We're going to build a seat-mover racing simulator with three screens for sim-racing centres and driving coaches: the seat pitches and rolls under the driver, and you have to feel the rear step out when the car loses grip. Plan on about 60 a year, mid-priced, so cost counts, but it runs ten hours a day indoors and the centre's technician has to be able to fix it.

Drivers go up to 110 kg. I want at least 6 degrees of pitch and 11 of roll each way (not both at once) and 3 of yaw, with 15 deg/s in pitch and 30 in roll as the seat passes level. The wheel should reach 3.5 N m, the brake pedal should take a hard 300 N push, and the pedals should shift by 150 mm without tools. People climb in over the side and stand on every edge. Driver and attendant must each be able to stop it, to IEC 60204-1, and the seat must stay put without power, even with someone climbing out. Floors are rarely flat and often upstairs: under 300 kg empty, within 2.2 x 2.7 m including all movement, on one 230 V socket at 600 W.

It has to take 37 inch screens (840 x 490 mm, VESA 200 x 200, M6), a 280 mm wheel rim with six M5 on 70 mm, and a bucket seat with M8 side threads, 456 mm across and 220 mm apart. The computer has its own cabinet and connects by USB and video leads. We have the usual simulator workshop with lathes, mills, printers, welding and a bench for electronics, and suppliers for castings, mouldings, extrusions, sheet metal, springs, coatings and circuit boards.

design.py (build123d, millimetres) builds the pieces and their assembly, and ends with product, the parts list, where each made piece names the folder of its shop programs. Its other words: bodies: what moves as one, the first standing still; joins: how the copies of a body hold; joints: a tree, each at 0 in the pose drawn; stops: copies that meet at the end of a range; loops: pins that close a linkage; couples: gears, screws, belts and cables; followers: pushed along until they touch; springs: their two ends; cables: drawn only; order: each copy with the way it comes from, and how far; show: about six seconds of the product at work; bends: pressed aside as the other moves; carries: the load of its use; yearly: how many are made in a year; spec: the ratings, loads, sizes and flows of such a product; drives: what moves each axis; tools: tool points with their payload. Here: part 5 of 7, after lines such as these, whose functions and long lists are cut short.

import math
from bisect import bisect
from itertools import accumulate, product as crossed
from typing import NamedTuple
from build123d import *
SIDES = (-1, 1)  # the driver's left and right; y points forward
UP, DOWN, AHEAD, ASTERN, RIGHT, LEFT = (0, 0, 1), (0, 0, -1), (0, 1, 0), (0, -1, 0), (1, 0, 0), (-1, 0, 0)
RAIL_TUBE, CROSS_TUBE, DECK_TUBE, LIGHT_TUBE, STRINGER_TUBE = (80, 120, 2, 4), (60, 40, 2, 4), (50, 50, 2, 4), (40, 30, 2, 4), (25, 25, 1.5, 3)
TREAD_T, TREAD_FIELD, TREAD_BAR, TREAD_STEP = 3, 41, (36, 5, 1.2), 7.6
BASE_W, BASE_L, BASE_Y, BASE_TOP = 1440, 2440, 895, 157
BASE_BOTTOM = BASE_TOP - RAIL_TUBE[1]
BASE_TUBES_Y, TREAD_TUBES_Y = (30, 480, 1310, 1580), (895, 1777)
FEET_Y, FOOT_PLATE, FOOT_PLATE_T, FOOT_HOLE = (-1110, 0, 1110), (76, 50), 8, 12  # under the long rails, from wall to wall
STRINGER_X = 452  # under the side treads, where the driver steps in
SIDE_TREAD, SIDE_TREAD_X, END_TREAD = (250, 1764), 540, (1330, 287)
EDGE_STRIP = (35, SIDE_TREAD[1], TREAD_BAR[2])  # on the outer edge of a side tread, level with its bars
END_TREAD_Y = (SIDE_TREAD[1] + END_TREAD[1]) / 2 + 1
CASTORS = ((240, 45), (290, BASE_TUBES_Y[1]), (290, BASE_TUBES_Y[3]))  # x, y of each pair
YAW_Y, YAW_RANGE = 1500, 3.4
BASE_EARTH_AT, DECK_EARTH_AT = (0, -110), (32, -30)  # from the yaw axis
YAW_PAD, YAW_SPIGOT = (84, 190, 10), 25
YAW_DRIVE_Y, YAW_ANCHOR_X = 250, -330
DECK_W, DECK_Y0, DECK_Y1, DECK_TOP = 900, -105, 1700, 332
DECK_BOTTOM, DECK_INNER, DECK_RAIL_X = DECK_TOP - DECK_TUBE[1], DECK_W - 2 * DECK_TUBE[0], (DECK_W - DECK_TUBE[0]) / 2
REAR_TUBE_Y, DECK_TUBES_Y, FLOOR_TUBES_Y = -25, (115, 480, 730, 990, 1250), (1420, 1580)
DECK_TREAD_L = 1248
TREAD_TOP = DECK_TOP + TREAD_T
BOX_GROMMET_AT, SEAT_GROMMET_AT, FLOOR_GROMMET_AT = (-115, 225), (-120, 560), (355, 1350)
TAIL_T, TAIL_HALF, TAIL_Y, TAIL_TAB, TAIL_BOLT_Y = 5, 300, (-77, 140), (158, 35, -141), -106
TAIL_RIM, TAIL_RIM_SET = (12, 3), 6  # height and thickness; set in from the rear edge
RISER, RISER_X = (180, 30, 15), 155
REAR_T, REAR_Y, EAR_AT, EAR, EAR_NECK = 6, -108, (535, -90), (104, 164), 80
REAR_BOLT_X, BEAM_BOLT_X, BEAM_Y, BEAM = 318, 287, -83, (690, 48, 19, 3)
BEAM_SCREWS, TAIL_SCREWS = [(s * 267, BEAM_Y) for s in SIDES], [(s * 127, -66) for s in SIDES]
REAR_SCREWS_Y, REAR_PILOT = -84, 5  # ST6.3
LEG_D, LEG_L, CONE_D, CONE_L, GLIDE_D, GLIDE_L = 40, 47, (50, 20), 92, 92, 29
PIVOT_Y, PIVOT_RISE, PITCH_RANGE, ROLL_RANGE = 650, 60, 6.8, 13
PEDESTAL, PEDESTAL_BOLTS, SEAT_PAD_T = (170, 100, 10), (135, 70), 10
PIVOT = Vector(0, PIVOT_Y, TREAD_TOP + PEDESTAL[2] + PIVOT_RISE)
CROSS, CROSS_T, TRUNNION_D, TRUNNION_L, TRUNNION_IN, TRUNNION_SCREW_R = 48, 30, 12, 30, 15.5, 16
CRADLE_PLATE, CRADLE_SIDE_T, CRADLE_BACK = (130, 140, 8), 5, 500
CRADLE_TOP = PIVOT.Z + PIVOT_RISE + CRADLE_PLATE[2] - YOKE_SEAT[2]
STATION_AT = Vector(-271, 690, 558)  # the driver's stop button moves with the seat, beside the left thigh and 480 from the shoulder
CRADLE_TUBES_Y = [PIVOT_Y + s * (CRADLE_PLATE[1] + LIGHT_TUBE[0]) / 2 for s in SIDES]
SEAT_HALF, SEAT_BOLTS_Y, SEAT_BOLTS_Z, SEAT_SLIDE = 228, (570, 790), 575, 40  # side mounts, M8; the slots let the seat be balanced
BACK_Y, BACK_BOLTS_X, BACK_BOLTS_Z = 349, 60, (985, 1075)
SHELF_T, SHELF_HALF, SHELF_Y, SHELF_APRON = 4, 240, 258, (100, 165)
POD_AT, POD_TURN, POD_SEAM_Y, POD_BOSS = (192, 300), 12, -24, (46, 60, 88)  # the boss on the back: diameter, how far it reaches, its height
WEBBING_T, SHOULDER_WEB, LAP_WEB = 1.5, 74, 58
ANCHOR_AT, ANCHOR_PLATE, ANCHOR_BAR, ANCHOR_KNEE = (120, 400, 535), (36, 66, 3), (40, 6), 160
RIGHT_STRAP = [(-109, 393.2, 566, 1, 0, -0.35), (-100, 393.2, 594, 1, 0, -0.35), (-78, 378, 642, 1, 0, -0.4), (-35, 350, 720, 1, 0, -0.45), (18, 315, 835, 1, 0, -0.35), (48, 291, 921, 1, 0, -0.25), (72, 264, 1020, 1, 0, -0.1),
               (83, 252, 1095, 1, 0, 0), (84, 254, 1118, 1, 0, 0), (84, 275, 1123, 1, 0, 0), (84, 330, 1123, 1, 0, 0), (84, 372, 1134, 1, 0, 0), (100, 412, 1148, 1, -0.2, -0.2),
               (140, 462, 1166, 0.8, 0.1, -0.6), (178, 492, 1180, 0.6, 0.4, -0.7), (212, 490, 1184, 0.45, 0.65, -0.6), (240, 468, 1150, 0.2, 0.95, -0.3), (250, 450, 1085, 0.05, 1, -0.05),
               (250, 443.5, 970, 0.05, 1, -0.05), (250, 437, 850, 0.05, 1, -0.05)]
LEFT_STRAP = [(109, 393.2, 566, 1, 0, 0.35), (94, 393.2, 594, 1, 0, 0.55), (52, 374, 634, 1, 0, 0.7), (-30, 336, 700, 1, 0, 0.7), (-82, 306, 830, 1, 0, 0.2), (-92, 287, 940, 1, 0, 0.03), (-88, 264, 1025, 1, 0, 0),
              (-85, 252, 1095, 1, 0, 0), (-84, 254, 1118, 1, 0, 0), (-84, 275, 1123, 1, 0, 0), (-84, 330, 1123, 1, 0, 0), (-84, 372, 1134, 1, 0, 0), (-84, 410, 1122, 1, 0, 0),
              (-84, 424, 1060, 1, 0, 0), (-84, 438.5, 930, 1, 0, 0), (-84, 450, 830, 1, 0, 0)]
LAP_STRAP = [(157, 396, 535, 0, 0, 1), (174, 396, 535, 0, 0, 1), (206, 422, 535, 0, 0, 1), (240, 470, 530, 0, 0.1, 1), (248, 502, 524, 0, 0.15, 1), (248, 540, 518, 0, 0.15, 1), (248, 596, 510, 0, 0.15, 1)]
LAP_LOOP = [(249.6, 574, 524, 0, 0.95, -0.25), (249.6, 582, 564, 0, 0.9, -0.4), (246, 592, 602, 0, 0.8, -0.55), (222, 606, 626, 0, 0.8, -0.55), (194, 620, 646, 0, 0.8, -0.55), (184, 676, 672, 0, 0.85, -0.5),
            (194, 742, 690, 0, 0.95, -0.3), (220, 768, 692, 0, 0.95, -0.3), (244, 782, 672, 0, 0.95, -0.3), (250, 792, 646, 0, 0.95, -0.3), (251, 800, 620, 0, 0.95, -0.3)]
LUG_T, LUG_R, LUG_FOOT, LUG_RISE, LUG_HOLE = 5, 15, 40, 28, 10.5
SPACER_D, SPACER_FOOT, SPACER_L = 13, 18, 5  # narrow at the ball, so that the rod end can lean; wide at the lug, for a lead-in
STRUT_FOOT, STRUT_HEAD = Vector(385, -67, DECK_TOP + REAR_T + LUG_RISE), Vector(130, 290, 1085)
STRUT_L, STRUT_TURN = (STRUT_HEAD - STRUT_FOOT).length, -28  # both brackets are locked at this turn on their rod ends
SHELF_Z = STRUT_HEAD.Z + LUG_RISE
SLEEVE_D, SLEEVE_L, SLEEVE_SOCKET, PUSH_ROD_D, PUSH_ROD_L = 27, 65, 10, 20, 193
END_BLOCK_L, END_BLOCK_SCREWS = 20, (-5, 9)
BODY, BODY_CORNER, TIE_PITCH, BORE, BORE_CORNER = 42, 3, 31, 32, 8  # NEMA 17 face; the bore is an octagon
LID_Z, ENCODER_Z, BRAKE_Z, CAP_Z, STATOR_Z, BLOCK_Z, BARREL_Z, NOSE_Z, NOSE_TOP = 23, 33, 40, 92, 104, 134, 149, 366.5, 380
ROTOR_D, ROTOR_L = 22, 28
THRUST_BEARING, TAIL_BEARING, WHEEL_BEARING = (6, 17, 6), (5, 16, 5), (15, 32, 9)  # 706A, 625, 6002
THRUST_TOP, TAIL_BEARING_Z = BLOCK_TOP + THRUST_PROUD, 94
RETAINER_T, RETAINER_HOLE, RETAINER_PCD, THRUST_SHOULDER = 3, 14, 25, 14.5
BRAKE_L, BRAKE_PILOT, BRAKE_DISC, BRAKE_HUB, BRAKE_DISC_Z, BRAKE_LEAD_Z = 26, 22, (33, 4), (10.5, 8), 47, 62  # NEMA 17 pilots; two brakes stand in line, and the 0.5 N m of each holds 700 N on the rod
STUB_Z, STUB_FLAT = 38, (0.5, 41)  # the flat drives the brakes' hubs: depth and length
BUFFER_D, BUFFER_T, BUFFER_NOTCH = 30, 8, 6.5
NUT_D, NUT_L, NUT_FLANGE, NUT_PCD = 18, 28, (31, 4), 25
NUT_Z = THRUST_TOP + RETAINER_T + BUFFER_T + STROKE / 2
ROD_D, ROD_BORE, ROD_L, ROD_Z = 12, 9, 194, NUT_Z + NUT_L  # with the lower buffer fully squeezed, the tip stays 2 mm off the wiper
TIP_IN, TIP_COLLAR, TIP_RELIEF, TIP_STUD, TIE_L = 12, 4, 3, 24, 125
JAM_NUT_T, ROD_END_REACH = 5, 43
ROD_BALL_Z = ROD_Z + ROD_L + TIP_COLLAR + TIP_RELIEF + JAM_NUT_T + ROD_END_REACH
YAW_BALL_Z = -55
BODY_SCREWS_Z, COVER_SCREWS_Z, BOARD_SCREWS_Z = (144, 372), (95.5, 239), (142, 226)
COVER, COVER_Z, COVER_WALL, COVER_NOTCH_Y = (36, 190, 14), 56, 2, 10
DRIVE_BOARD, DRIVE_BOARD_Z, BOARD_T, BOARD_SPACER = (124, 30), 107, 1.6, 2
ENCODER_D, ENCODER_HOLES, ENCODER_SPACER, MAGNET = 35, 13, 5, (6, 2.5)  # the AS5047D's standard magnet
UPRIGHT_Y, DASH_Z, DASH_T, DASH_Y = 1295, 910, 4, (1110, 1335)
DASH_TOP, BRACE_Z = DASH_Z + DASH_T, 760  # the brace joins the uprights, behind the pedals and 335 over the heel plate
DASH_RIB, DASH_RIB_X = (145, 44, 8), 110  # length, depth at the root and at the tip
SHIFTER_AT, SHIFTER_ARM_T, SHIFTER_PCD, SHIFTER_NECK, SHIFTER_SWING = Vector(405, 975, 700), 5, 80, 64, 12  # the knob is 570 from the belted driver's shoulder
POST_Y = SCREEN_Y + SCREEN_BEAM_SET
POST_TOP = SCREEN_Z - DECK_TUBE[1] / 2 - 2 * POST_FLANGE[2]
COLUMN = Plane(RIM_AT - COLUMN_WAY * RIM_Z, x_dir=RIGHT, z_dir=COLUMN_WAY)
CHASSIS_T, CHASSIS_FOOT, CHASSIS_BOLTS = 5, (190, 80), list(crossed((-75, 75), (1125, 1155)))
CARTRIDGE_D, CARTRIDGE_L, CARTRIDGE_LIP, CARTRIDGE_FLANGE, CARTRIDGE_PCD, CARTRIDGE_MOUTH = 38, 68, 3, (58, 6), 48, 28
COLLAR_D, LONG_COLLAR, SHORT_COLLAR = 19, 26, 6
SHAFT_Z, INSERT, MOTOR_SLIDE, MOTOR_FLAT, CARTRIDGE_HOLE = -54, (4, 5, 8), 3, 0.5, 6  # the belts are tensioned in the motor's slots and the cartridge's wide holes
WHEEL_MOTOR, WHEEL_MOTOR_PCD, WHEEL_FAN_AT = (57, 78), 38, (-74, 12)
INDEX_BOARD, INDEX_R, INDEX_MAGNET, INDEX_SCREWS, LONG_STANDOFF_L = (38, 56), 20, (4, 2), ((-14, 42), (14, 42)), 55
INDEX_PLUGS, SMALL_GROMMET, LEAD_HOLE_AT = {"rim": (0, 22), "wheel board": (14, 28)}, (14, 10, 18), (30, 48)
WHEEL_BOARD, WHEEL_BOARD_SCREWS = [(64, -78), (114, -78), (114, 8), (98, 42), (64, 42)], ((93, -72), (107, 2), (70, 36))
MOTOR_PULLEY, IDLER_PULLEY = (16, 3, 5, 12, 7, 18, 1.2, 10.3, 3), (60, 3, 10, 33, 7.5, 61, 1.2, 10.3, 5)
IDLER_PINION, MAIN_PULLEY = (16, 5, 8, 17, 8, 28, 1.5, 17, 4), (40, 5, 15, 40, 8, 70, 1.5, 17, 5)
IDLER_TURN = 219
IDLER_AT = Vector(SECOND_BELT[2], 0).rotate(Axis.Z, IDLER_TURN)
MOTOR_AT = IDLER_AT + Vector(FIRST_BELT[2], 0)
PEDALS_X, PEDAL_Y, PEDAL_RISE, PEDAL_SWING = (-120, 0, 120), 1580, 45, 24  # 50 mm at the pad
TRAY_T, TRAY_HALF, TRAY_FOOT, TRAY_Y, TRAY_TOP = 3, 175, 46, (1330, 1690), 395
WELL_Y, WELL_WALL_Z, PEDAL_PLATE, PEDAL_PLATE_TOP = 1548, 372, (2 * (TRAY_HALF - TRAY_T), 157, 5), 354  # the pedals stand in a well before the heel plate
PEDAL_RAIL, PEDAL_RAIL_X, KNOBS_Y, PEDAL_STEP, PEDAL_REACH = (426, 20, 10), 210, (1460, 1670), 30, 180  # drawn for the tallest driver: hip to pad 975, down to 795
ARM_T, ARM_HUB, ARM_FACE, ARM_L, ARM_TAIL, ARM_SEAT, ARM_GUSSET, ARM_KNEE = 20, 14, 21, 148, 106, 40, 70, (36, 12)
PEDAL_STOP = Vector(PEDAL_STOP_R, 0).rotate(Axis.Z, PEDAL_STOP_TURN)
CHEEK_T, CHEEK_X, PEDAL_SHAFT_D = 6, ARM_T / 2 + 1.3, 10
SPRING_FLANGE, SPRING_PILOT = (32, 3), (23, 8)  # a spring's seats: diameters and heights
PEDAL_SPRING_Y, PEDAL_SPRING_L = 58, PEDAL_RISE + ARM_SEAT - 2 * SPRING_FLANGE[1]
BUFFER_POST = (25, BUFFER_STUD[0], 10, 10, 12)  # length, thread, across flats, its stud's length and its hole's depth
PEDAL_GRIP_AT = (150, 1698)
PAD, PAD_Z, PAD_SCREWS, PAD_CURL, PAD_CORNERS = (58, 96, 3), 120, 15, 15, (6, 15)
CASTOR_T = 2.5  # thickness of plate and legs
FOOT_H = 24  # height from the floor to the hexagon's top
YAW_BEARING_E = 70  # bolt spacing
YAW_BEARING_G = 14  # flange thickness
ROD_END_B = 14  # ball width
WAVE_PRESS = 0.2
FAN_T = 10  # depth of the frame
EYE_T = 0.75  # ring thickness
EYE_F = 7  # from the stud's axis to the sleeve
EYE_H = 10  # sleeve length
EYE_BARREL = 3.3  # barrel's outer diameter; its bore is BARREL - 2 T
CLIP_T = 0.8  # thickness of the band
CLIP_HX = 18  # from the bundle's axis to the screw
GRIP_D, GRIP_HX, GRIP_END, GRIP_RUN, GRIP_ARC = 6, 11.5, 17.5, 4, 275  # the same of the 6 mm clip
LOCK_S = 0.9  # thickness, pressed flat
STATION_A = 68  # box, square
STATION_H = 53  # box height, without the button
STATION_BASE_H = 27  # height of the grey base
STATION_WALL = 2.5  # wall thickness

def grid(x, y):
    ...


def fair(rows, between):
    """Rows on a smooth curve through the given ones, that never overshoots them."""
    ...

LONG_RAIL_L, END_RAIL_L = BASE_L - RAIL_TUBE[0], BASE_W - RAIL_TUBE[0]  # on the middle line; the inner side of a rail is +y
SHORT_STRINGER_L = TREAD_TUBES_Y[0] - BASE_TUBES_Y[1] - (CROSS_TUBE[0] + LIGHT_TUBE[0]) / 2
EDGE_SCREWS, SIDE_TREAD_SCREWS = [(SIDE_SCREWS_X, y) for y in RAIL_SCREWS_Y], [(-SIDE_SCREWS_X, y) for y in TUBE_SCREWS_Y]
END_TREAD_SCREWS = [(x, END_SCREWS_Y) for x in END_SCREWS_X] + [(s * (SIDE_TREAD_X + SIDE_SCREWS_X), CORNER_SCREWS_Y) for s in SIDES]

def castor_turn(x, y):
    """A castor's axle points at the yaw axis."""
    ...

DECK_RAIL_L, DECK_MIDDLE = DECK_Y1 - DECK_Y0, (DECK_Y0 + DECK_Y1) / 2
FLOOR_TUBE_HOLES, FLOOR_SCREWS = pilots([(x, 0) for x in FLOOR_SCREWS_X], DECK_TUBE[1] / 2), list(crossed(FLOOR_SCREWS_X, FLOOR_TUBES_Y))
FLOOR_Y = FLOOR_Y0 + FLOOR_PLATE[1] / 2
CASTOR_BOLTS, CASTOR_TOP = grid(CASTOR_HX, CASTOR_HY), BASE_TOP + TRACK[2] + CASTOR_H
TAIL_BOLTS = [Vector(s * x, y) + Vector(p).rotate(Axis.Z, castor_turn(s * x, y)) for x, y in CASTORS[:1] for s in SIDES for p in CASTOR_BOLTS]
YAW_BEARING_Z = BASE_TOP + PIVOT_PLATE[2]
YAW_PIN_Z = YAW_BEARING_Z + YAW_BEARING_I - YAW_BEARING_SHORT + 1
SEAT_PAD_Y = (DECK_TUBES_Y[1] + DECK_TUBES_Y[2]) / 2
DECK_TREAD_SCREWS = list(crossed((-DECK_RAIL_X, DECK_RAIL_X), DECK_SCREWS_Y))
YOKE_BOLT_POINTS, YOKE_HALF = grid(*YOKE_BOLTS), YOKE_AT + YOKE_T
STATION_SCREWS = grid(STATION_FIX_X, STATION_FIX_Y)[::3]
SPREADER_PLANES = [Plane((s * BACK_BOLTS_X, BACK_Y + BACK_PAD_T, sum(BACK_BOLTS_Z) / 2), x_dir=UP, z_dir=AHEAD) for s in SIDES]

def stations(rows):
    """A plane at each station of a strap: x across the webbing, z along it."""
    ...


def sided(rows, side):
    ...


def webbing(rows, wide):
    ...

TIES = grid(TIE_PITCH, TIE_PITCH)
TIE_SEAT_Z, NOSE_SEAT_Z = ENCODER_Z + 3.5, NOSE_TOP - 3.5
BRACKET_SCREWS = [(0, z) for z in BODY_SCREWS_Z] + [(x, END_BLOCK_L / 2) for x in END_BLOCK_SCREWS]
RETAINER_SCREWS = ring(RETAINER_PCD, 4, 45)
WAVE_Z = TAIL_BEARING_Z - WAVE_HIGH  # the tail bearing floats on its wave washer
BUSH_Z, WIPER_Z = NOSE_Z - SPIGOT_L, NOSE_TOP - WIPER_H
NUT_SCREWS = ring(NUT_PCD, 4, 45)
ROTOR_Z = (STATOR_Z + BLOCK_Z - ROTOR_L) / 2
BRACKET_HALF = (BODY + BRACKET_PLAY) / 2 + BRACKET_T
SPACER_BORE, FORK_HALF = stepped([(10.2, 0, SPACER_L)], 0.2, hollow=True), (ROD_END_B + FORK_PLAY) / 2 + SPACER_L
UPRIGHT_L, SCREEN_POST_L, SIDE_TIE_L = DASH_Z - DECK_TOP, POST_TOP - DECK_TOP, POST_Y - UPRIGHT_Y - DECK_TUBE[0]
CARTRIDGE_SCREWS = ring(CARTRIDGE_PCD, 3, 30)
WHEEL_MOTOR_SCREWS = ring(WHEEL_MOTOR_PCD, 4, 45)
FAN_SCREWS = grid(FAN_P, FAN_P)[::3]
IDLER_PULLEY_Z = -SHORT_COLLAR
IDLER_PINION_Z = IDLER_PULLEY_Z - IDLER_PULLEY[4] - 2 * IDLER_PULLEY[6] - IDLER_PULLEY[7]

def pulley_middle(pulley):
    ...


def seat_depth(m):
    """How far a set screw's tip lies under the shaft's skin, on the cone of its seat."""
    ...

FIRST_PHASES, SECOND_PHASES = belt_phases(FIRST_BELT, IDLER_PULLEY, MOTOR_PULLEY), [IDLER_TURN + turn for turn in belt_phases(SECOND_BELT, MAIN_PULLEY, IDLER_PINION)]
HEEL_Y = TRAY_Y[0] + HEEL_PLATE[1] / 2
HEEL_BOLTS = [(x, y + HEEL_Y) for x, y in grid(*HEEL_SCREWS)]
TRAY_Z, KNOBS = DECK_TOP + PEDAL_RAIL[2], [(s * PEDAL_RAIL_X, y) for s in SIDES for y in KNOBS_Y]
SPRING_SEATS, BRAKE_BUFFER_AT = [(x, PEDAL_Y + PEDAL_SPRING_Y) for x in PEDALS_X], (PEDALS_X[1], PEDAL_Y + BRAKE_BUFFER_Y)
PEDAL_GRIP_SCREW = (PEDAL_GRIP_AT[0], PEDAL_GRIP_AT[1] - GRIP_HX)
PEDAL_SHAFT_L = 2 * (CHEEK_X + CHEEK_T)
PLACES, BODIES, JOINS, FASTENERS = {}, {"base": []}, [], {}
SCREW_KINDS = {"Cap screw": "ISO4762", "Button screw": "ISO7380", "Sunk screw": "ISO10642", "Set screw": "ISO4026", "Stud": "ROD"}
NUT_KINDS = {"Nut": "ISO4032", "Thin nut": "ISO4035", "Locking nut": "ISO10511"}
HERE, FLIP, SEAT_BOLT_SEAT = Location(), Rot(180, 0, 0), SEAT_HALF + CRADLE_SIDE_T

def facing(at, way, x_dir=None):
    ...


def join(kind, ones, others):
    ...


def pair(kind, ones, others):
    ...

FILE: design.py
class Group:
    """Copies that are put together on a bench of their own. Places and ways are in the group's frame."""

    def __init__(self, name, body, frame=HERE):
        self.name, self.body, self.frame, self.steps = name, body, frame, []

    def point(self, p):
        return (self.frame * Pos(p)).position

    def way(self, v):
        return self.point(v) - self.frame.position

    def lay(self, piece, place, body=None):
        PLACES.setdefault(piece, []).append(self.frame * place)
        BODIES.setdefault(body or self.body, []).append(name := f"{piece}-{len(PLACES[piece])}")
        return name

    def step(self, names, way, travel):
        self.steps.append({"put": names, "in_place": way} if isinstance(way, str) else {"put": names, "from": self.way(way), "travel": travel})
        return names

    def put(self, piece, places, way=UP, travel=60, body=None):
        return self.step([self.lay(piece, place, body) for place in (places if isinstance(places, list) else [places])], way, travel)

    def unit(self, parts, place, way=UP, travel=60):
        """The parts of one bought unit: (piece, body)."""
        return self.step([self.lay(piece, place, body) for piece, body in parts], way, travel)

    def screws(self, kind, size, length, points, way=UP, body=None, travel=0):
        piece = f"{kind} {size}x{length}" if kind == "Tapping screw" else f"{kind} M{size}x{length}"
        FASTENERS[piece] = f"TAPPING {size}x{length}" if kind == "Tapping screw" else f"{SCREW_KINDS[kind]} M{size}x{length}"
        return self.put(piece, [facing(p, way) for p in points], way, travel or length + 2, body)

    def nuts(self, kind, m, points, way=UP, travel=16, body=None):
        FASTENERS[f"{kind} M{m}"] = f"{NUT_KINDS[kind]} M{m}"
        return self.put(f"{kind} M{m}", [facing(p, way) for p in points], way, travel, body)

    def thread(self, webbing, piece, place):
        self.steps.append({"put": [self.lay(piece, place)], "along": webbing[0]})

    def take(self, group, way=UP, travel=100):
        self.steps += [{"group": group.name, "steps": group.steps}, {"put": ["@" + group.name], "from": self.way(way), "travel": travel}]


def at_z(points, z):
    return [(p[0], p[1], z) if isinstance(p, tuple) else (p.X, p.Y, z) for p in points]


def moved(place, points):
    return [(place * Pos(p)).position for p in points]


def bearing(group, piece, place, inner_body, way, travel):
    return group.unit([(piece + " outer ring", None), (piece + " inner ring", inner_body)], place, way, travel)


def cylinder(name, frame):
    """An electric cylinder in its red bracket. Bodies: cylinder, screw, rod."""
    case, screw, rod = (f"{name} {part}" for part in ("cylinder", "screw", "rod"))
    unit = Group(case, case, frame)
    nut = unit.lay("Ball nut", Pos(0, 0, NUT_Z), rod)
    spindle = unit.step([unit.lay("Ball screw", HERE, screw), nut], UP, 60)[:1]
    unit.put("Piston", Pos(0, 0, NUT_Z + NUT_FLANGE[1]), UP, 110, rod)
    holder = unit.put("Rod holder", Pos(0, 0, ROD_Z), UP, 90, rod)
    unit.screws("Cap screw", 3, 35, at_z(NUT_SCREWS, NUT_Z), DOWN, rod)
    unit.put("Piston rod", Pos(0, 0, ROD_Z), UP, 90, rod)

    thrust = Group(name + " thrust block", case, frame)
    thrust.put("Bearing block", HERE)
    for k in (2, 1):
        bearing(thrust, "Thrust bearing", Pos(0, 0, THRUST_TOP - k * THRUST_BEARING[2]), screw, UP, 20)
    retainer = thrust.put("Retainer", Pos(0, 0, THRUST_TOP), UP, 10)
    thrust.screws("Sunk screw", 3, 10, at_z(RETAINER_SCREWS, THRUST_TOP + RETAINER_T))
    join("glue", thrust.put("End buffer", Pos(0, 0, THRUST_TOP + RETAINER_T), UP, 10), retainer)
    unit.take(thrust, DOWN, 136)
    unit.put("Rotor spacer", Pos(0, 0, ROTOR_Z + ROTOR_L), DOWN, 111, screw)
    join("glue", unit.put("Rotor", Pos(0, 0, ROTOR_Z), DOWN, 101, screw), spindle)
    unit.nuts("Thin nut", 6, [(0, 0, ROTOR_Z)], DOWN, 71, screw)
    unit.put("Barrel", HERE, UP, 320)
    unit.unit([("Stator", None), ("Windings", None)], HERE, DOWN, 106)
    join("press", bearing(unit, "Tail bearing", Pos(0, 0, TAIL_BEARING_Z), screw, DOWN, 66)[1:], spindle)  # the stub is ground to k5, and drawn at its nominal size
    unit.put("Wave washer", Pos(0, 0, WAVE_Z - WAVE_PRESS), DOWN, 61)
    unit.put("Motor cap", HERE, DOWN, 71)
    for z in (BRAKE_L, 0):
        join("glue", unit.unit([("Holding brake", None), ("Brake disc", screw)], Pos(0, 0, z), DOWN, 32 + z)[1:], spindle)
    unit.put("Encoder plate", HERE, DOWN, 10)
    unit.put("Tie screw", [facing(p, DOWN) for p in at_z(TIES, TIE_SEAT_Z)], DOWN, TIE_L + 2)
    join("glue", unit.put("Encoder magnet", Pos(0, 0, STUB_Z - MAGNET[1]), DOWN, 10, screw), spindle)
    unit.put("Encoder board", Pos(0, 0, ENCODER_Z - BOARD_T), DOWN, 10)
    unit.put("Encoder lid", HERE, DOWN, 15)
    unit.screws("Button screw", 3, 16, [(0, s * ENCODER_HOLES, LID_Z) for s in SIDES], DOWN)

    front = Group(name + " nose", case, frame)
    nose = front.put("Nose", HERE)
    join("press", front.put("Rod bush", Pos(0, 0, BUSH_Z + 2), UP, 20), nose)
    join("press", front.put("Wiper", Pos(0, 0, WIPER_Z), UP, 10), nose)
    join("glue", front.put("End buffer", Pos(0, 0, BUSH_Z - BUFFER_T), DOWN, 10), nose)
    unit.take(front, UP, 115)
    unit.screws("Cap screw", 3, 20, at_z(TIES, NOSE_SEAT_Z))
    unit.put("Rod tip", Pos(0, 0, ROD_Z + ROD_L), UP, 20, rod)
    unit.nuts("Thin nut", 10, [(0, 0, ROD_Z + ROD_L + TIP_COLLAR + TIP_RELIEF)], UP, 26, rod)

    face = -BODY / 2
    unit.put("Board spacer", [facing((face, 0, z), LEFT) for z in BOARD_SCREWS_Z], LEFT, 10)
    unit.put("Drive board", facing((face - BOARD_SPACER, 0, DRIVE_BOARD_Z + DRIVE_BOARD[0] / 2), LEFT, UP), LEFT, 10)
    unit.screws("Cap screw", 3, 8, [(face - BOARD_SPACER - BOARD_T, 0, z) for z in BOARD_SCREWS_Z], LEFT)
    unit.put("Cover spacer", facing((face, 0, COVER_SCREWS_Z[0]), LEFT), LEFT, 15)
    unit.put("Board cover", facing((face, 0, COVER_Z + COVER[1] / 2), RIGHT, AHEAD), LEFT, 20)
    unit.screws("Button screw", 3, 18, [(face - COVER[2], 0, z) for z in COVER_SCREWS_Z], LEFT)
    unit.put("Strut bracket", HERE, RIGHT, 50)
    unit.put("End block", HERE, DOWN, 30)
    for s in SIDES:
        unit.screws("Button screw", 4, 10, [(x, s * BRACKET_HALF, z) for x, z in BRACKET_SCREWS], (0, s, 0))
    unit.unit([("Cord grip", None), ("Grip liner", None)], facing((face, COVER_NOTCH_Y, END_BLOCK_L / 2), LEFT, ASTERN), LEFT, 15)
    unit.screws("Button screw", 5, 10, [(face - 2 * CLIP_T - 0.2, COVER_NOTCH_Y - GRIP_HX, END_BLOCK_L / 2)], LEFT)
    return unit


def rod_end(unit, z, way, bolt, body, ball_body):
    """bolt: the way of the ball's bore in the product."""
    across = (unit.frame.inverse() * Pos(unit.frame.position + bolt.cross(unit.way(way)))).position
    unit.unit([("Rod end", body), ("Rod end ball", ball_body)], facing((0, 0, z), way, across), way, 25)


def mirrored(v, s):
    return Vector(s * v.X, v.Y, v.Z)


def strut_axes(s):
    """Along the strut; level and outward in its plane; along its bolts."""
    along = mirrored(STRUT_HEAD - STRUT_FOOT, s).normalized()
    out = -Vector(along.X, along.Y).normalized()
    return along, out, Vector(UP).cross(out) * s


def lugs(group, ball, s, up, way):
    bolt = strut_axes(s)[2]
    return group.put("Lug", [facing(ball + bolt * t * FORK_HALF, bolt * t, Vector(up).cross(bolt * t)) for t in SIDES], way, 50)


def earth_point(group, place, turns):
    """Ring terminals under a screw of their own, on a lock washer that bites into bare metal. Gives the way out of each."""
    way, eyes = Plane(place).z_dir, [place * Location((0, 0, LOCK_S + k * EYE_T), (0, 0, turn)) for k, turn in enumerate(turns)]
    group.put("Lock washer", place, way, 10)
    for eye in eyes:
        group.unit([("Ring terminal", None), ("Terminal sleeve", None)], eye, way, 10)
    group.screws("Cap screw", 4, 10, moved(eyes[-1], [(0, 0, EYE_T)]), way)
    return [eye_way(eye) for eye in eyes]


def eye_way(place):
    return moved(place, [(EYE_F + EYE_H + 4, 0, EYE_BARREL), (EYE_F + EYE_H - 4, 0, EYE_BARREL / 2)])


def clips(group, places):
    """Rubber-lined cable clips, each on a tapping screw in a tube's wall."""
    for place in places:
        group.unit([("Cable clip", None), ("Clip liner", None)], place, Plane(place).z_dir, 20)
    group.screws("Tapping screw", 4.8, 13, [(place * Pos(CLIP_HX, 0, 2 * CLIP_T + 0.2)).position for place in places], Plane(places[0]).z_dir)
    return places


def along_y(x, y, z):
    return Location((x, y, z), (0, 0, 90))


def standing(x, y, bottom, length, holes_toward):
    return facing((x, y, bottom + length / 2), -Vector(holes_toward), UP)


rig = Group("rig", "base")

# Base: MAG welded, then powder coated
RAIL_Z, BASE_TUBE_Z, LIGHT_TUBE_Z, STRINGER_Z = (BASE_TOP - size[1] / 2 for size in (RAIL_TUBE, CROSS_TUBE, LIGHT_TUBE, STRINGER_TUBE))
FEET = [(s * END_RAIL_L / 2, BASE_Y + y) for s in SIDES for y in FEET_Y]
FOOT_PLATE_Z = BASE_BOTTOM - FOOT_PLATE_T
base = Group("base frame", "base")
long_rails = base.put("Long rail", [Location((s * END_RAIL_L / 2, BASE_Y, RAIL_Z), (0, 0, 90 * s)) for s in SIDES])
end_rails = base.put("End rail", [Location((0, BASE_Y + s * LONG_RAIL_L / 2, RAIL_Z), (0, 0, 90 + 90 * s)) for s in SIDES], UP, 150)
join("weld", long_rails, end_rails)
base_tubes = base.put("Base tube", [Pos(0, y, BASE_TUBE_Z) for y in BASE_TUBES_Y])
tread_tubes = base.put("Tread tube", [Pos(0, y, LIGHT_TUBE_Z) for y in TREAD_TUBES_Y])
join("weld", base_tubes + tread_tubes, long_rails)
join("weld", base.put("Long stringer", [along_y(s * STRINGER_X, sum(BASE_TUBES_Y[:2]) / 2, STRINGER_Z) for s in SIDES]), base_tubes[:2])
for t, tube in zip(SIDES, base_tubes[1:3]):
    join("weld", base.put("Short stringer", [along_y(s * STRINGER_X, TREAD_TUBES_Y[0] + t * (LIGHT_TUBE[0] + SHORT_STRINGER_L) / 2, STRINGER_Z) for s in SIDES]), [tube, tread_tubes[0]])
anchor_tube = base.put("Anchor tube", along_y(YAW_ANCHOR_X, sum(BASE_TUBES_Y[:2]) / 2, LIGHT_TUBE_Z))
join("weld", anchor_tube, base_tubes[:2])
join("weld", base.put("Anchor post", Pos(YAW_ANCHOR_X, YAW_DRIVE_Y, BASE_TOP)), anchor_tube)
pair("weld", base.put("Foot plate", [Pos(x, y, FOOT_PLATE_Z) for x, y in FEET], DOWN, 30), [long_rails[x > 0] for x, y in FEET])
join("weld", base.put("Pivot plate", Pos(0, YAW_Y, BASE_TOP)), base_tubes[2:])
pair("weld", base.put("Track", [Pos(s * x, y, BASE_TOP) for x, y in CASTORS for s in SIDES]), [base_tubes[k] for k in (0, 1, 3) for s in SIDES])
for k, (x, y) in enumerate(FEET, 1):  # each is set and locked from outside, under its rail
    leveller = Group(f"foot {k}", "base", Pos(x, y))
    leveller.unit([("Foot stud", None), ("Foot", None)], Pos(0, 0, FOOT_H))
    leveller.nuts("Thin nut", 10, [(0, 0, FOOT_PLATE_Z - JAM_NUT_T)], UP, 45)
    base.take(leveller, DOWN, 45)
rig.take(base)

SIDE_TREADS = [Location((s * SIDE_TREAD_X, BASE_Y, BASE_TOP), (0, 0, 90 - 90 * s)) for s in SIDES]
END_TREADS = [Location((0, BASE_Y + s * END_TREAD_Y, BASE_TOP), (0, 0, 90 + 90 * s)) for s in SIDES]
side_treads = rig.put("Side tread", SIDE_TREADS, UP, 20)
end_treads = rig.put("End tread", END_TREADS, UP, 20)
rig.screws("Tapping screw", 4.8, 13, [p for places, points in ((SIDE_TREADS, SIDE_TREAD_SCREWS), (END_TREADS, END_TREAD_SCREWS)) for place in places for p in moved(place, at_z(points, TREAD_T))])
edge_strips = rig.put("Edge strip", [place * Pos(0, 0, TREAD_T) for place in SIDE_TREADS], UP, 20)
rig.screws("Tapping screw", 4.8, 13, [p for place in SIDE_TREADS for p in moved(place, at_z(EDGE_SCREWS, TREAD_T + EDGE_STRIP[2]))])

pivot = Group("yaw bearing", "base", Pos(0, YAW_Y, 0))
pivot.unit([("Yaw bearing housing", None), ("Yaw bearing outer ring", None), ("Yaw bearing inner ring", "deck")], Pos(0, 0, YAW_BEARING_Z))
pivot.put("Yaw pin", Pos(0, 0, YAW_PIN_Z), UP, 40, "deck")
pivot.put("Large washer", Pos(0, 0, YAW_PIN_Z - 1 - 2.5), DOWN, 20, "deck")
pivot.screws("Cap screw", 10, 20, [(0, 0, YAW_PIN_Z - 1 - 2.5)], DOWN, "deck")
rig.take(pivot, UP, 30)
rig.screws("Cap screw", 10, 25, [(x, y + YAW_Y, YAW_BEARING_Z + YAW_BEARING_G) for x, y in grid(YAW_BEARING_E, YAW_BEARING_E)])
BASE_EARTH = earth_point(rig, Pos(0, YAW_Y) * Pos(*BASE_EARTH_AT, YAW_BEARING_Z), (0, 180))

# Deck and control stand: one weldment
DECK_Z, DASH_BEAM_Z = DECK_TOP - DECK_TUBE[1] / 2, DASH_Z - DECK_TUBE[1] / 2
YAW_BALL_AT = Vector(YAW_ANCHOR_X, YAW_DRIVE_Y, (BASE_TOP + DECK_BOTTOM) / 2)
YAW_HEAD_AT = YAW_BALL_AT + Vector(ROD_BALL_Z - YAW_BALL_Z, 0)
deck = Group("deck", "deck")
deck_rails = deck.put("Deck rail", [along_y(s * DECK_RAIL_X, DECK_MIDDLE, DECK_Z) for s in SIDES])
rear_tube = deck.put("Rear tube", Pos(0, REAR_TUBE_Y, DECK_Z))
join("weld", deck.put("Crush sleeve", [Pos(s * REAR_BOLT_X, REAR_TUBE_Y, DECK_BOTTOM) for s in SIDES], DOWN), rear_tube)
deck_tubes = deck.put("Cross tube", [Pos(0, y, DECK_Z) for y in DECK_TUBES_Y])
floor_tubes = deck.put("Floor tube", [Pos(0, y, DECK_Z) for y in FLOOR_TUBES_Y])
join("weld", rear_tube + deck_tubes + floor_tubes, deck_rails)
lever_tube = deck.put("Lever tube", along_y(YAW_HEAD_AT.X, sum(DECK_TUBES_Y[:2]) / 2, DECK_Z))
join("weld", lever_tube, deck_tubes[:2])
join("weld", deck.put("Anchor post", Pos(YAW_HEAD_AT.X, YAW_DRIVE_Y, DECK_BOTTOM) * FLIP, DOWN), lever_tube)
join("weld", deck.put("Seat pad", Pos(0, SEAT_PAD_Y, DECK_TOP - SEAT_PAD_T)), deck_tubes[1:3])
join("weld", deck.put("Yaw pad", Pos(0, YAW_Y, DECK_BOTTOM - YAW_PAD[2]), DOWN), floor_tubes)
risers = deck.put("Riser", [along_y(s * RISER_X, (REAR_TUBE_Y + DECK_TUBES_Y[0]) / 2, DECK_BOTTOM - RISER[2] / 2) for s in SIDES], DOWN)
join("weld", risers, rear_tube + deck_tubes[:1])
tail_plate = deck.put("Tail plate", Pos(0, 0, CASTOR_TOP), DOWN)
join("weld", tail_plate, risers + deck.put("Tail rim", Pos(0, TAIL_RIM_SET, CASTOR_TOP), DOWN))  # the rim is stitch welded, 20 in every 100
join("weld", deck.put("Pedal rail", [along_y(s * PEDAL_RAIL_X, FLOOR_Y, DECK_TOP + PEDAL_RAIL[2] / 2) for s in SIDES]), deck_tubes[-1:] + floor_tubes)
CASTOR_PLACES = [Location((s * x, y, CASTOR_TOP), (0, 0, castor_turn(s * x, y))) for x, y in CASTORS for s in SIDES]
CASTOR_NAMES = [f"{row} {side} castor" for row in ("rear", "middle", "front") for side in ("left", "right")]
pair("weld", deck.put("Castor pad", CASTOR_PLACES[2:], DOWN), deck_tubes[1:2] * 2 + floor_tubes[1:] * 2)
uprights = deck.put("Upright", [standing(s * DECK_RAIL_X, UPRIGHT_Y, DECK_TOP, UPRIGHT_L, AHEAD) for s in SIDES])
posts = deck.put("Screen post", [standing(s * DECK_RAIL_X, POST_Y, DECK_TOP, SCREEN_POST_L, RIGHT) for s in SIDES])
pair("weld", uprights + posts, deck_rails * 2)
dash_beam = deck.put("Cross tube", Pos(0, UPRIGHT_Y, DASH_BEAM_Z))
join("weld", dash_beam, uprights)
join("weld", deck.put("Cross tube", Pos(0, UPRIGHT_Y, BRACE_Z), ASTERN), uprights)
pair("weld", deck.put("Side tie", [along_y(s * DECK_RAIL_X, (UPRIGHT_Y + POST_Y) / 2, DASH_BEAM_Z) for s in SIDES]) * 2, uprights + posts)
dash = deck.put("Dash plate", Pos(0, 0, DASH_Z))
join("weld", dash, dash_beam)
join("weld", deck.put("Dash rib", [facing((s * DASH_RIB_X - DASH_T / 2, UPRIGHT_Y - DECK_TUBE[0] / 2, DASH_Z), RIGHT, AHEAD) for s in SIDES], DOWN), dash + dash_beam)
SHIFTER_TUBE_AT = Vector(DECK_RAIL_X, UPRIGHT_Y - (DECK_TUBE[0] + SIDE_TIE_L) / 2, SHIFTER_AT.Z - SHIFTER_ARM_T - DECK_TUBE[1] / 2)
shifter_tube = deck.put("Side tie", along_y(*SHIFTER_TUBE_AT), ASTERN)
join("weld", shifter_tube, uprights[1:] + deck.put("Shifter arm", Pos(SHIFTER_AT - Vector(0, 0, SHIFTER_ARM_T))))
pair("weld", deck.put("Post flange", [Pos(s * DECK_RAIL_X, POST_Y, POST_TOP) for s in SIDES]), posts)
for y, way in ((DECK_Y0, ASTERN), (DECK_Y1, AHEAD)):
    pair("press", deck.put("Tube plug", [facing((s * DECK_RAIL_X, y, DECK_Z), way, RIGHT) for s in SIDES], way, 25), deck_rails)
join("press", deck.put("Tube plug", facing(SHIFTER_TUBE_AT - Vector(0, SIDE_TIE_L / 2), ASTERN, RIGHT), ASTERN, 25), shifter_tube)
for place, name in zip(CASTOR_PLACES, CASTOR_NAMES):
    deck.unit([("Castor", None), ("Castor wheel", name)], place, DOWN, 20)
    deck.screws("Button screw", 8, 20, moved(place, at_z(CASTOR_BOLTS, -CASTOR_T)), DOWN)
deck.nuts("Locking nut", 8, at_z(TAIL_BOLTS, CASTOR_TOP + TAIL_T))
DECK_EARTH = earth_point(deck, Pos(0, YAW_Y) * Pos(*DECK_EARTH_AT, DECK_BOTTOM - YAW_PAD[2]) * FLIP, (0,))
DECK_CLIPS = clips(deck, [facing((CLIP_HX, y, DECK_BOTTOM), DOWN, LEFT) for y in DECK_TUBES_Y[1:]])
UPRIGHT_CLIPS = clips(deck, [facing((DECK_RAIL_X - CLIP_HX, UPRIGHT_Y + DECK_TUBE[0] / 2, DECK_TOP + UPRIGHT_L / 2), AHEAD, RIGHT)])
deck.screws("Cap screw", 10, 20, [(0, TAIL_BOLT_Y, CASTOR_TOP + TAIL_T)])  # takes the strap that ties the deck down for transport
deck.nuts("Locking nut", 10, [(0, TAIL_BOLT_Y, CASTOR_TOP)], DOWN)
deck.screws("Button screw", 5, 10, at_z(TAIL_SCREWS, CASTOR_TOP + TAIL_T))

yaw_drive = cylinder("yaw", facing(YAW_BALL_AT - Vector(YAW_BALL_Z, 0), RIGHT, ASTERN))
yaw_drive.screws("Stud", 10, 45, [(0, 0, -30)], DOWN)
yaw_drive.nuts("Thin nut", 10, [(0, 0, 0)], DOWN, 32)
yaw_drive.nuts("Thin nut", 10, [(0, 0, YAW_BALL_Z + ROD_END_REACH + JAM_NUT_T)], DOWN, 25)
rod_end(yaw_drive, YAW_BALL_Z, DOWN, Vector(UP), "yaw cylinder", "base")
rod_end(yaw_drive, ROD_BALL_Z, UP, Vector(UP), "yaw rod", "deck")
deck.take(yaw_drive, DOWN, 60)
BALL_TOP = Vector(0, 0, ROD_END_B / 2 + SPACER_L)
deck.put("Ball spacer", Pos(YAW_HEAD_AT) * FLIP * Pos(0, 0, ROD_END_B / 2), DOWN, 10)
deck.screws("Cap screw", 10, 35, [YAW_HEAD_AT - BALL_TOP], DOWN)
rig.take(deck, UP, 150)
rig.put("Large washer", Pos(0, YAW_Y, DECK_BOTTOM), UP, 60, "deck")
rig.screws("Cap screw", 10, 20, [(0, YAW_Y, DECK_BOTTOM + 2.5)], UP, "deck")
rig.put("Ball spacer", Pos(YAW_BALL_AT) * Pos(0, 0, ROD_END_B / 2), UP, 110)
rig.screws("Cap screw", 10, 35, [YAW_BALL_AT + BALL_TOP])

rig.body = "deck"
deck_tread = rig.put("Deck tread", Pos(0, DECK_TREAD_L / 2, DECK_TOP), UP, 30)
rig.screws("Tapping screw", 4.8, 13, at_z(DECK_TREAD_SCREWS, TREAD_TOP))
floor_plate = rig.put("Floor plate", Pos(0, 0, DECK_TOP), UP, 30)

rig.screws("Tapping screw", 4.8, 13, at_z(FLOOR_SCREWS, TREAD_TOP))
join("snap", rig.put("Grommet", Pos(*SEAT_GROMMET_AT, TREAD_TOP), UP, 12), deck_tread)
pair("snap", rig.put("Wide grommet", [Pos(*p, TREAD_TOP) for p in (BOX_GROMMET_AT, FLOOR_GROMMET_AT)], UP, 12), deck_tread + floor_plate)

rear = Group("rear beam", "deck")
rear_plate = rear.put("Rear plate", Pos(0, 0, DECK_TOP))
for s in SIDES:
    join("weld", lugs(rear, mirrored(STRUT_FOOT, s), s, UP, UP), rear_plate)
rear.put("Strut beam", Pos(0, BEAM_Y, DECK_TOP + REAR_T))
rear.screws("Button screw", 5, 10, at_z(BEAM_SCREWS, DECK_TOP + REAR_T + BEAM[3]))
rear.screws("Cap screw", 10, 25, [(s * BEAM_BOLT_X, BEAM_Y, DECK_TOP + REAR_T + BEAM[3]) for s in SIDES])
rear.nuts("Locking nut", 10, [(s * BEAM_BOLT_X, BEAM_Y, DECK_TOP) for s in SIDES], DOWN, 20)
EARS = [(s * EAR_AT[0], EAR_AT[1]) for s in SIDES]
GLIDE_Z = DECK_TOP - LEG_L - CONE_L - GLIDE_L
rear.screws("Stud", 10, 170, at_z(EARS, DECK_TOP + REAR_T))
rear.nuts("Thin nut", 10, at_z(EARS, DECK_TOP), DOWN, 170)
rear.put("Outrigger leg", [Pos(p) for p in at_z(EARS, DECK_TOP - LEG_L)], DOWN, 170)
rear.put("Outrigger cone", [Pos(p) for p in at_z(EARS, GLIDE_Z + GLIDE_L)], DOWN, 125)
rear.put("Glide", [Location(p, (0, 0, -50)) for p in at_z(EARS, GLIDE_Z)], DOWN, 35)
rig.take(rear, UP, 200)
rig.screws("Cap screw", 10, 70, [(s * REAR_BOLT_X, REAR_TUBE_Y, DECK_TOP + REAR_T) for s in SIDES])
rig.nuts("Locking nut", 10, [(s * REAR_BOLT_X, REAR_TUBE_Y, DECK_BOTTOM) for s in SIDES], DOWN, 18)
rig.screws("Tapping screw", 6.3, 16, [(s * DECK_RAIL_X, REAR_SCREWS_Y, DECK_TOP + REAR_T) for s in SIDES])

# Cross joint, cradle and seat
joint = Group("cross joint", "cross", Pos(PIVOT))
joint.put("Cross", HERE)
for axis, across, body, side in ((RIGHT, ASTERN, "deck", DOWN), (AHEAD, LEFT, "seat", UP)):
    yoke = joint.put("Yoke block", facing((0, 0, 0), across, axis), side, 40, body)
    for out in (Vector(axis) * s for s in SIDES):
        joint.put("Thrust shim", facing(out * (CROSS / 2), out), across, 40)
        joint.put("Trunnion", facing(out * (CROSS / 2 - TRUNNION_IN - 0.5), out), out, 35)
        joint.screws("Set screw", 5, 8, [out * TRUNNION_SCREW_R + Vector(0, 0, TRUNNION_D / 2 + 8)])
        join("press", joint.unit([("Needle cup", body), ("Needles", body)], facing(out * YOKE_HALF, -out), out, 15)[:1], yoke)
joint.put("Pedestal", Pos(0, 0, TREAD_TOP - PIVOT.Z), DOWN, 20, "deck")
joint.screws("Sunk screw", 8, 25, at_z(YOKE_BOLT_POINTS, TREAD_TOP - PIVOT.Z), DOWN, "deck")
rig.take(joint, UP, 30)
rig.screws("Cap screw", 10, 25, [(x, y + PIVOT_Y, TREAD_TOP + PEDESTAL[2]) for x, y in grid(*PEDESTAL_BOLTS)])

rig.body = "seat"
cradle = Group("cradle", "seat")
cradle_tubes = cradle.put("Cradle tube", [Pos(0, y, CRADLE_TOP - LIGHT_TUBE[1] / 2) for y in CRADLE_TUBES_Y])
join("weld", cradle.put("Cradle plate", Pos(0, PIVOT_Y, CRADLE_TOP - CRADLE_PLATE[2])), cradle_tubes)
cradle_sides = [cradle.put("Cradle side", facing((x, 0, 0), RIGHT, AHEAD), way, 20)[0] for x, way in ((-SEAT_BOLT_SEAT, LEFT), (SEAT_HALF, RIGHT))]
join("weld", cradle_tubes + cradle.put("Anchor bar", HERE, ASTERN, 50), cradle_sides)
join("weld", cradle.put("Stop shelf", Pos(STATION_AT), LEFT, 20), cradle_sides[:1])
for s in SIDES:
    x, y, z = ANCHOR_AT
    cradle.put("Anchor plate", facing((s * x, y, z), ASTERN, (0, 0, -s)), ASTERN, 10)
    cradle.put("Anchor plate", facing((s * x, y - ANCHOR_PLATE[2], z), ASTERN, (1, 0, s * 0.35)), ASTERN, 10)
    cradle.screws("Button screw", 10, 25, [(s * x, y - 2 * ANCHOR_PLATE[2], z)], ASTERN)
    cradle.nuts("Locking nut", 10, [(s * x, y + ANCHOR_BAR[1], z)], AHEAD, 30)
rig.take(cradle, UP, 60)
rig.screws("Cap screw", 8, 25, [(y, x + PIVOT_Y, CRADLE_TOP) for x, y in YOKE_BOLT_POINTS])
seat_shell = rig.unit([("Seat shell", None), ("Head cushion", None), ("Head cover", None)], HERE, UP, 150)[:1]
for s in SIDES:
    rig.screws("Button screw", 8, 16, [(s * SEAT_BOLT_SEAT, y, SEAT_BOLTS_Z) for y in SEAT_BOLTS_Y], (s, 0, 0))
GLAND_PLACE = facing(STATION_AT + Vector(0, -STATION_A / 2, STATION_BASE_H / 2), ASTERN)
rig.put("Stop station", Pos(STATION_AT), UP, 20)
rig.screws("Button screw", 4, 10, [STATION_AT + Vector(x, y, STATION_WALL) for x, y in STATION_SCREWS], travel=30)
rig.put("Cable gland", GLAND_PLACE, ASTERN, 10)
rig.step([rig.lay("Stop station lid", Pos(STATION_AT)), rig.lay("Stop station head", Pos(STATION_AT) * Pos(0, 0, STATION_H), "seat stop head")], UP, 25)
shoulder = Group("shoulder bracket", "seat")
shelf = shoulder.put("Shoulder bracket", HERE)
for s in SIDES:
    join("weld", lugs(shoulder, mirrored(STRUT_HEAD, s), s, DOWN, DOWN), shelf)
shoulder.put("Speaker", [Location((s * POD_AT[0], POD_AT[1], SHELF_Z + SHELF_T), (0, 0, s * POD_TURN)) for s in SIDES])
shoulder.screws("Button screw", 6, 12, [(s * POD_AT[0], POD_AT[1], SHELF_Z) for s in SIDES], DOWN)
rig.take(shoulder, ASTERN, 60)
rig.put("Spreader plate", [plane.location for plane in SPREADER_PLANES], AHEAD, 30)
rig.screws("Button screw", 8, 40, [(s * BACK_BOLTS_X, BACK_Y - SHELF_T, z) for s in SIDES for z in BACK_BOLTS_Z], ASTERN)
join("rests", rig.put("Seat cushion", HERE, (0, 0.8, 0.6), 60), seat_shell)

# Struts
STRUTS = {}
for s, side in zip(SIDES, ("left", "right")):
    along, out, bolt = strut_axes(s)
    web = Vector(s, 0, 0).rotate(Axis.Z, STRUT_TURN)
    strut = STRUTS[side] = cylinder(side, facing(mirrored(STRUT_HEAD, s) - along * ROD_BALL_Z, along, web - along * along.dot(web)))
    foot, push_rod_z = ROD_BALL_Z - STRUT_L, SLEEVE_SOCKET - SLEEVE_L - PUSH_ROD_L
    strut.screws("Stud", 10, 100, [(0, 0, END_BLOCK_L - 102)], DOWN)
    strut.put("Sleeve", Pos(0, 0, -SLEEVE_L), DOWN, 90)
    strut.put("Push rod", Pos(0, 0, push_rod_z), DOWN, 40)
    strut.screws("Stud", 10, 80, [(0, 0, push_rod_z - 52)], DOWN)
    strut.nuts("Thin nut", 10, [(0, 0, push_rod_z)], DOWN, 60)
    strut.nuts("Thin nut", 10, [(0, 0, foot + ROD_END_REACH + JAM_NUT_T)], DOWN, 28)
    rod_end(strut, foot, DOWN, bolt, side + " cylinder", "deck")
    rod_end(strut, ROD_BALL_Z, UP, bolt, side + " rod", "seat")
    rig.take(strut, out, 60)
    for ball, body in ((mirrored(STRUT_FOOT, s), "deck"), (mirrored(STRUT_HEAD, s), "seat")):
        grip = FORK_HALF + LUG_T
        rig.put("Ball spacer", [facing(ball + bolt * t * ROD_END_B / 2, bolt * t) for t in SIDES], out, 60, body)
        rig.screws("Cap screw", 10, 50, [ball - bolt * grip], -bolt, body)
        rig.nuts("Locking nut", 10, [ball + bolt * grip], bolt, 18, body)

for s, side, rows, chest, sag, lap_end in ((-1, "Left", LEFT_STRAP, 39, 0.7, "Tongue"), (1, "Right", RIGHT_STRAP, 51, 0, "Buckle")):
    strap = stations(fair(rows, 3))
    rig.thread(rig.put(side + " strap", HERE, "threaded"), "Shoulder adjuster", strap[15].location)
    free_end = strap[-1].origin - strap[chest].origin
    rig.put("Chest adjuster", strap[chest].location * Pos(0, sag, 0), free_end.normalized(), round(free_end.length) + 20)
    rig.put("Tongue", strap[-1].location * Pos(0, WEBBING_T / 2, -4), strap[-1].y_dir, 8)
    rig.thread(rig.put(side + " lap strap", HERE, "threaded"), "Lap adjuster", stations(fair(sided(LAP_STRAP, s), 3))[14].location)
    rig.put(side + " lap loop", HERE, "threaded")
    x, y, z, *across = LAP_LOOP[-1]
    rig.put(lap_end, facing((s * (x + WEBBING_T / 2), y, z), (0, 0.3, -0.95), (0, 0.95 * s, 0.3 * s)), (s, 0, 0), 10)
rig.put("Lap tail", HERE, "threaded", body="lap tail")

# Pedals
rig.body = "deck"
PEDALS = dict(zip(("clutch", "brake", "throttle"), PEDALS_X))
PEDAL_Z = PEDAL_PLATE_TOP + PEDAL_RISE
pedals = Group("pedals", "deck")
tray = pedals.put("Pedal tray", HERE)
pedal_plate = pedals.put("Pedal plate", Pos(0, 0, PEDAL_PLATE_TOP))
PEDAL_FRAMES = {name: facing((x, PEDAL_Y, PEDAL_Z), RIGHT, AHEAD) for name, x in PEDALS.items()}
cheeks = {name: pedals.put("Pedal cheek", [frame * Pos(0, 0, z) for z in (-CHEEK_X - CHEEK_T, CHEEK_X)]) for name, frame in PEDAL_FRAMES.items()}
join("weld", tray + [cheek for two in cheeks.values() for cheek in two], pedal_plate)
pedals.put("Spring seat", [Pos(*at, PEDAL_PLATE_TOP) for at in SPRING_SEATS], UP, 15)
pedals.screws("Button screw", 8, 20, at_z(SPRING_SEATS, PEDAL_PLATE_TOP + SPRING_PILOT[1]))
SPRING_Z = PEDAL_PLATE_TOP + SPRING_FLANGE[1]
SPRINGS = [pedals.put(piece, Pos(*at, SPRING_Z), UP, 15)[0] for piece, at in zip(("Stiff spring", "Stiff spring", "Pedal spring"), SPRING_SEATS)]
pedals.put("Buffer post", Pos(*BRAKE_BUFFER_AT, PEDAL_PLATE_TOP), UP, 15)
pedals.unit([("Brake buffer", None), ("Brake buffer stud", None)], Pos(*BRAKE_BUFFER_AT, PEDAL_PLATE_TOP + BUFFER_POST[0]), UP, 15)
pedals.unit([("Cord grip", None), ("Grip liner", None)], facing((*PEDAL_GRIP_AT, PEDAL_PLATE_TOP), UP, ASTERN), UP, 15)
pedals.screws("Button screw", 5, 10, [(*PEDAL_GRIP_SCREW, PEDAL_PLATE_TOP + 2 * CLIP_T + 0.2)])
for name, frame in PEDAL_FRAMES.items():
    pedals.frame = frame
    join("press", pedals.put("Pedal bush", Pos(0, 0, -CHEEK_X), UP, 7), cheeks[name][:1])
    join("press", pedals.put("Pedal bush", Pos(0, 0, CHEEK_X) * FLIP, DOWN, 7), cheeks[name][1:])
    lever = Group(name + " arm", name, frame)
    lever.put("Pedal arm", HERE)
    lever.put("Spring seat", facing((PEDAL_SPRING_Y, ARM_SEAT, 0), ASTERN), ASTERN, 15)
    lever.screws("Button screw", 8, 20, [(PEDAL_SPRING_Y, ARM_SEAT - SPRING_PILOT[1], 0)], ASTERN)
    pad = facing((-ARM_FACE, PAD_Z, 0), LEFT, UP)
    lever.put("Pedal pad", pad, LEFT, 10)
    lever.screws("Sunk screw", 4, 10, moved(pad, [(0, s * PAD_SCREWS, PAD[2]) for s in SIDES]), LEFT)
    pedals.take(lever, AHEAD, 70)
    shaft = pedals.put("Pedal shaft", Pos(0, 0, -PEDAL_SHAFT_L / 2), DOWN, 38, name)
    pedals.screws("Set screw", 5, 8, [(-PEDAL_SHAFT_D / 2 - 8, 0, 0)], LEFT, name)
    join("press", pedals.put("Stop pin", Pos(PEDAL_STOP.X, PEDAL_STOP.Y, -16), DOWN, 36), cheeks[name])
    join("glue", pedals.put("Encoder magnet", Pos(0, 0, -PEDAL_SHAFT_L / 2 - MAGNET[1]), DOWN, 10, name), shaft)
    board_z = -PEDAL_SHAFT_L / 2 - ENCODER_SPACER
    pedals.put("Sensor collar", Pos(0, 0, board_z), DOWN, 10)
    pedals.put("Encoder board", Location((0, 0, board_z - BOARD_T), (0, 0, 180)), DOWN, 10)
    pedals.put("Encoder lid", Location((0, 0, board_z - ENCODER_Z), (0, 0, 180)), DOWN, 12)
    pedals.screws("Cap screw", 3, 20, [(0, s * ENCODER_HOLES, board_z - ENCODER_Z + LID_Z) for s in SIDES], DOWN)
pedals.frame = HERE
pedals.put("Heel plate", Pos(0, HEEL_Y, TRAY_TOP), UP, 10)
pedals.screws("Button screw", 4, 12, at_z(HEEL_BOLTS, TRAY_TOP + TREAD_T))
pedals.nuts("Locking nut", 4, at_z(HEEL_BOLTS, TRAY_TOP - TRAY_T), DOWN, 10)
rig.take(pedals, AHEAD, 400)
for at in KNOBS:
    rig.unit([("Star knob", None), ("Star knob stud", None)], Pos(*at, TRAY_Z + TRAY_T), UP, 15)

# Wheel base
wheel = Group("wheel base", "deck", COLUMN.location)
chassis = wheel.put("Chassis", HERE)
join("snap", wheel.put("Small grommet", Pos(*LEAD_HOLE_AT), UP, 12), chassis)
for at, body in ((Vector(), "wheel"), (IDLER_AT, "idler")):
    cartridge = Group(body + " cartridge", "deck", COLUMN.location * Pos(at))
    cartridge.put("Cartridge", HERE)
    bearing(cartridge, "Wheel bearing", Pos(0, 0, CARTRIDGE_L - WHEEL_BEARING[2]), body, DOWN, 75)
    cartridge.put("Race spacer", Pos(0, 0, WHEEL_BEARING[2]), DOWN, 65)
    bearing(cartridge, "Wheel bearing", HERE, body, DOWN, 15)
    wheel.take(cartridge, UP, 20)
    wheel.screws("Cap screw", 5, 12, [at + Vector(x, y, CARTRIDGE_FLANGE[1]) for x, y in CARTRIDGE_SCREWS])
steering_shaft = wheel.put("Steering shaft", HERE, UP, 130, "wheel")
wheel.put("Idler shaft", Pos(IDLER_AT), UP, 130, "idler")
wheel.put("Long collar", Pos(0, 0, -LONG_COLLAR), DOWN, 60, "wheel")
wheel.put("Short collar", Pos(IDLER_AT) * Pos(0, 0, -SHORT_COLLAR), DOWN, 60, "idler")
wheel.step([wheel.lay("Wheel motor", Pos(MOTOR_AT)), wheel.lay("Wheel motor shaft", Location(MOTOR_AT, (0, 0, FIRST_PHASES[1])), "wheel motor")], UP, 30)
wheel.screws("Button screw", 4, 10, [MOTOR_AT + Vector(x, y, -CHASSIS_T) for x, y in WHEEL_MOTOR_SCREWS], DOWN)
FIRST_BELT_Z, SECOND_BELT_Z = IDLER_PULLEY_Z - pulley_middle(IDLER_PULLEY), IDLER_PINION_Z - pulley_middle(IDLER_PINION)
for belt, belt_place, wheels in (
        ("First belt", Pos(IDLER_AT.X, IDLER_AT.Y, FIRST_BELT_Z), (("Idler pulley", IDLER_PULLEY, IDLER_AT, IDLER_PULLEY_Z, FIRST_PHASES[0], "idler", 10),
                                                                   ("Motor pulley", MOTOR_PULLEY, MOTOR_AT, FIRST_BELT_Z + pulley_middle(MOTOR_PULLEY), FIRST_PHASES[1], "wheel motor", 4))),
        ("Second belt", Location((0, 0, SECOND_BELT_Z), (0, 0, IDLER_TURN)), (("Main pulley", MAIN_PULLEY, Vector(), -LONG_COLLAR, SECOND_PHASES[0], "wheel", 10),
                                                                              ("Idler pinion", IDLER_PINION, IDLER_AT, IDLER_PINION_Z, SECOND_PHASES[1], "idler", 6)))):
    for piece, pulley, at, z, phase, body, grub in wheels:
        place = Location((at.X, at.Y, z), (0, 0, phase)) * FLIP
        tip = pulley[2] / 2 - (MOTOR_FLAT if pulley is MOTOR_PULLEY else seat_depth(pulley[8]))
        wheel.put(piece, place, DOWN, 55, body)
        wheel.screws("Set screw", pulley[8], grub, moved(place, [(tip + grub, 0, pulley[4] / 2)]), Plane(place).x_dir, body, pulley[3] / 2)
    wheel.put(belt, belt_place, "wound")  # an endless belt, slipped on with its pulleys
wheel.unit([("Fan", None), ("Fan rotor", None), ("Fan leads", None)], Pos(*WHEEL_FAN_AT), UP, 15)
wheel.screws("Cap screw", 3, 14, [(x + WHEEL_FAN_AT[0], y + WHEEL_FAN_AT[1], FAN_T) for x, y in FAN_SCREWS])
wheel.put("Encoder spacer", [Pos(p) for p in at_z(WHEEL_BOARD_SCREWS, 0)], UP, 10)
wheel.put("Wheel board", Pos(0, 0, ENCODER_SPACER), UP, 10)
wheel.screws("Cap screw", 3, 12, at_z(WHEEL_BOARD_SCREWS, ENCODER_SPACER + BOARD_T))
INDEX_Z = -CHASSIS_T - LONG_STANDOFF_L - BOARD_T
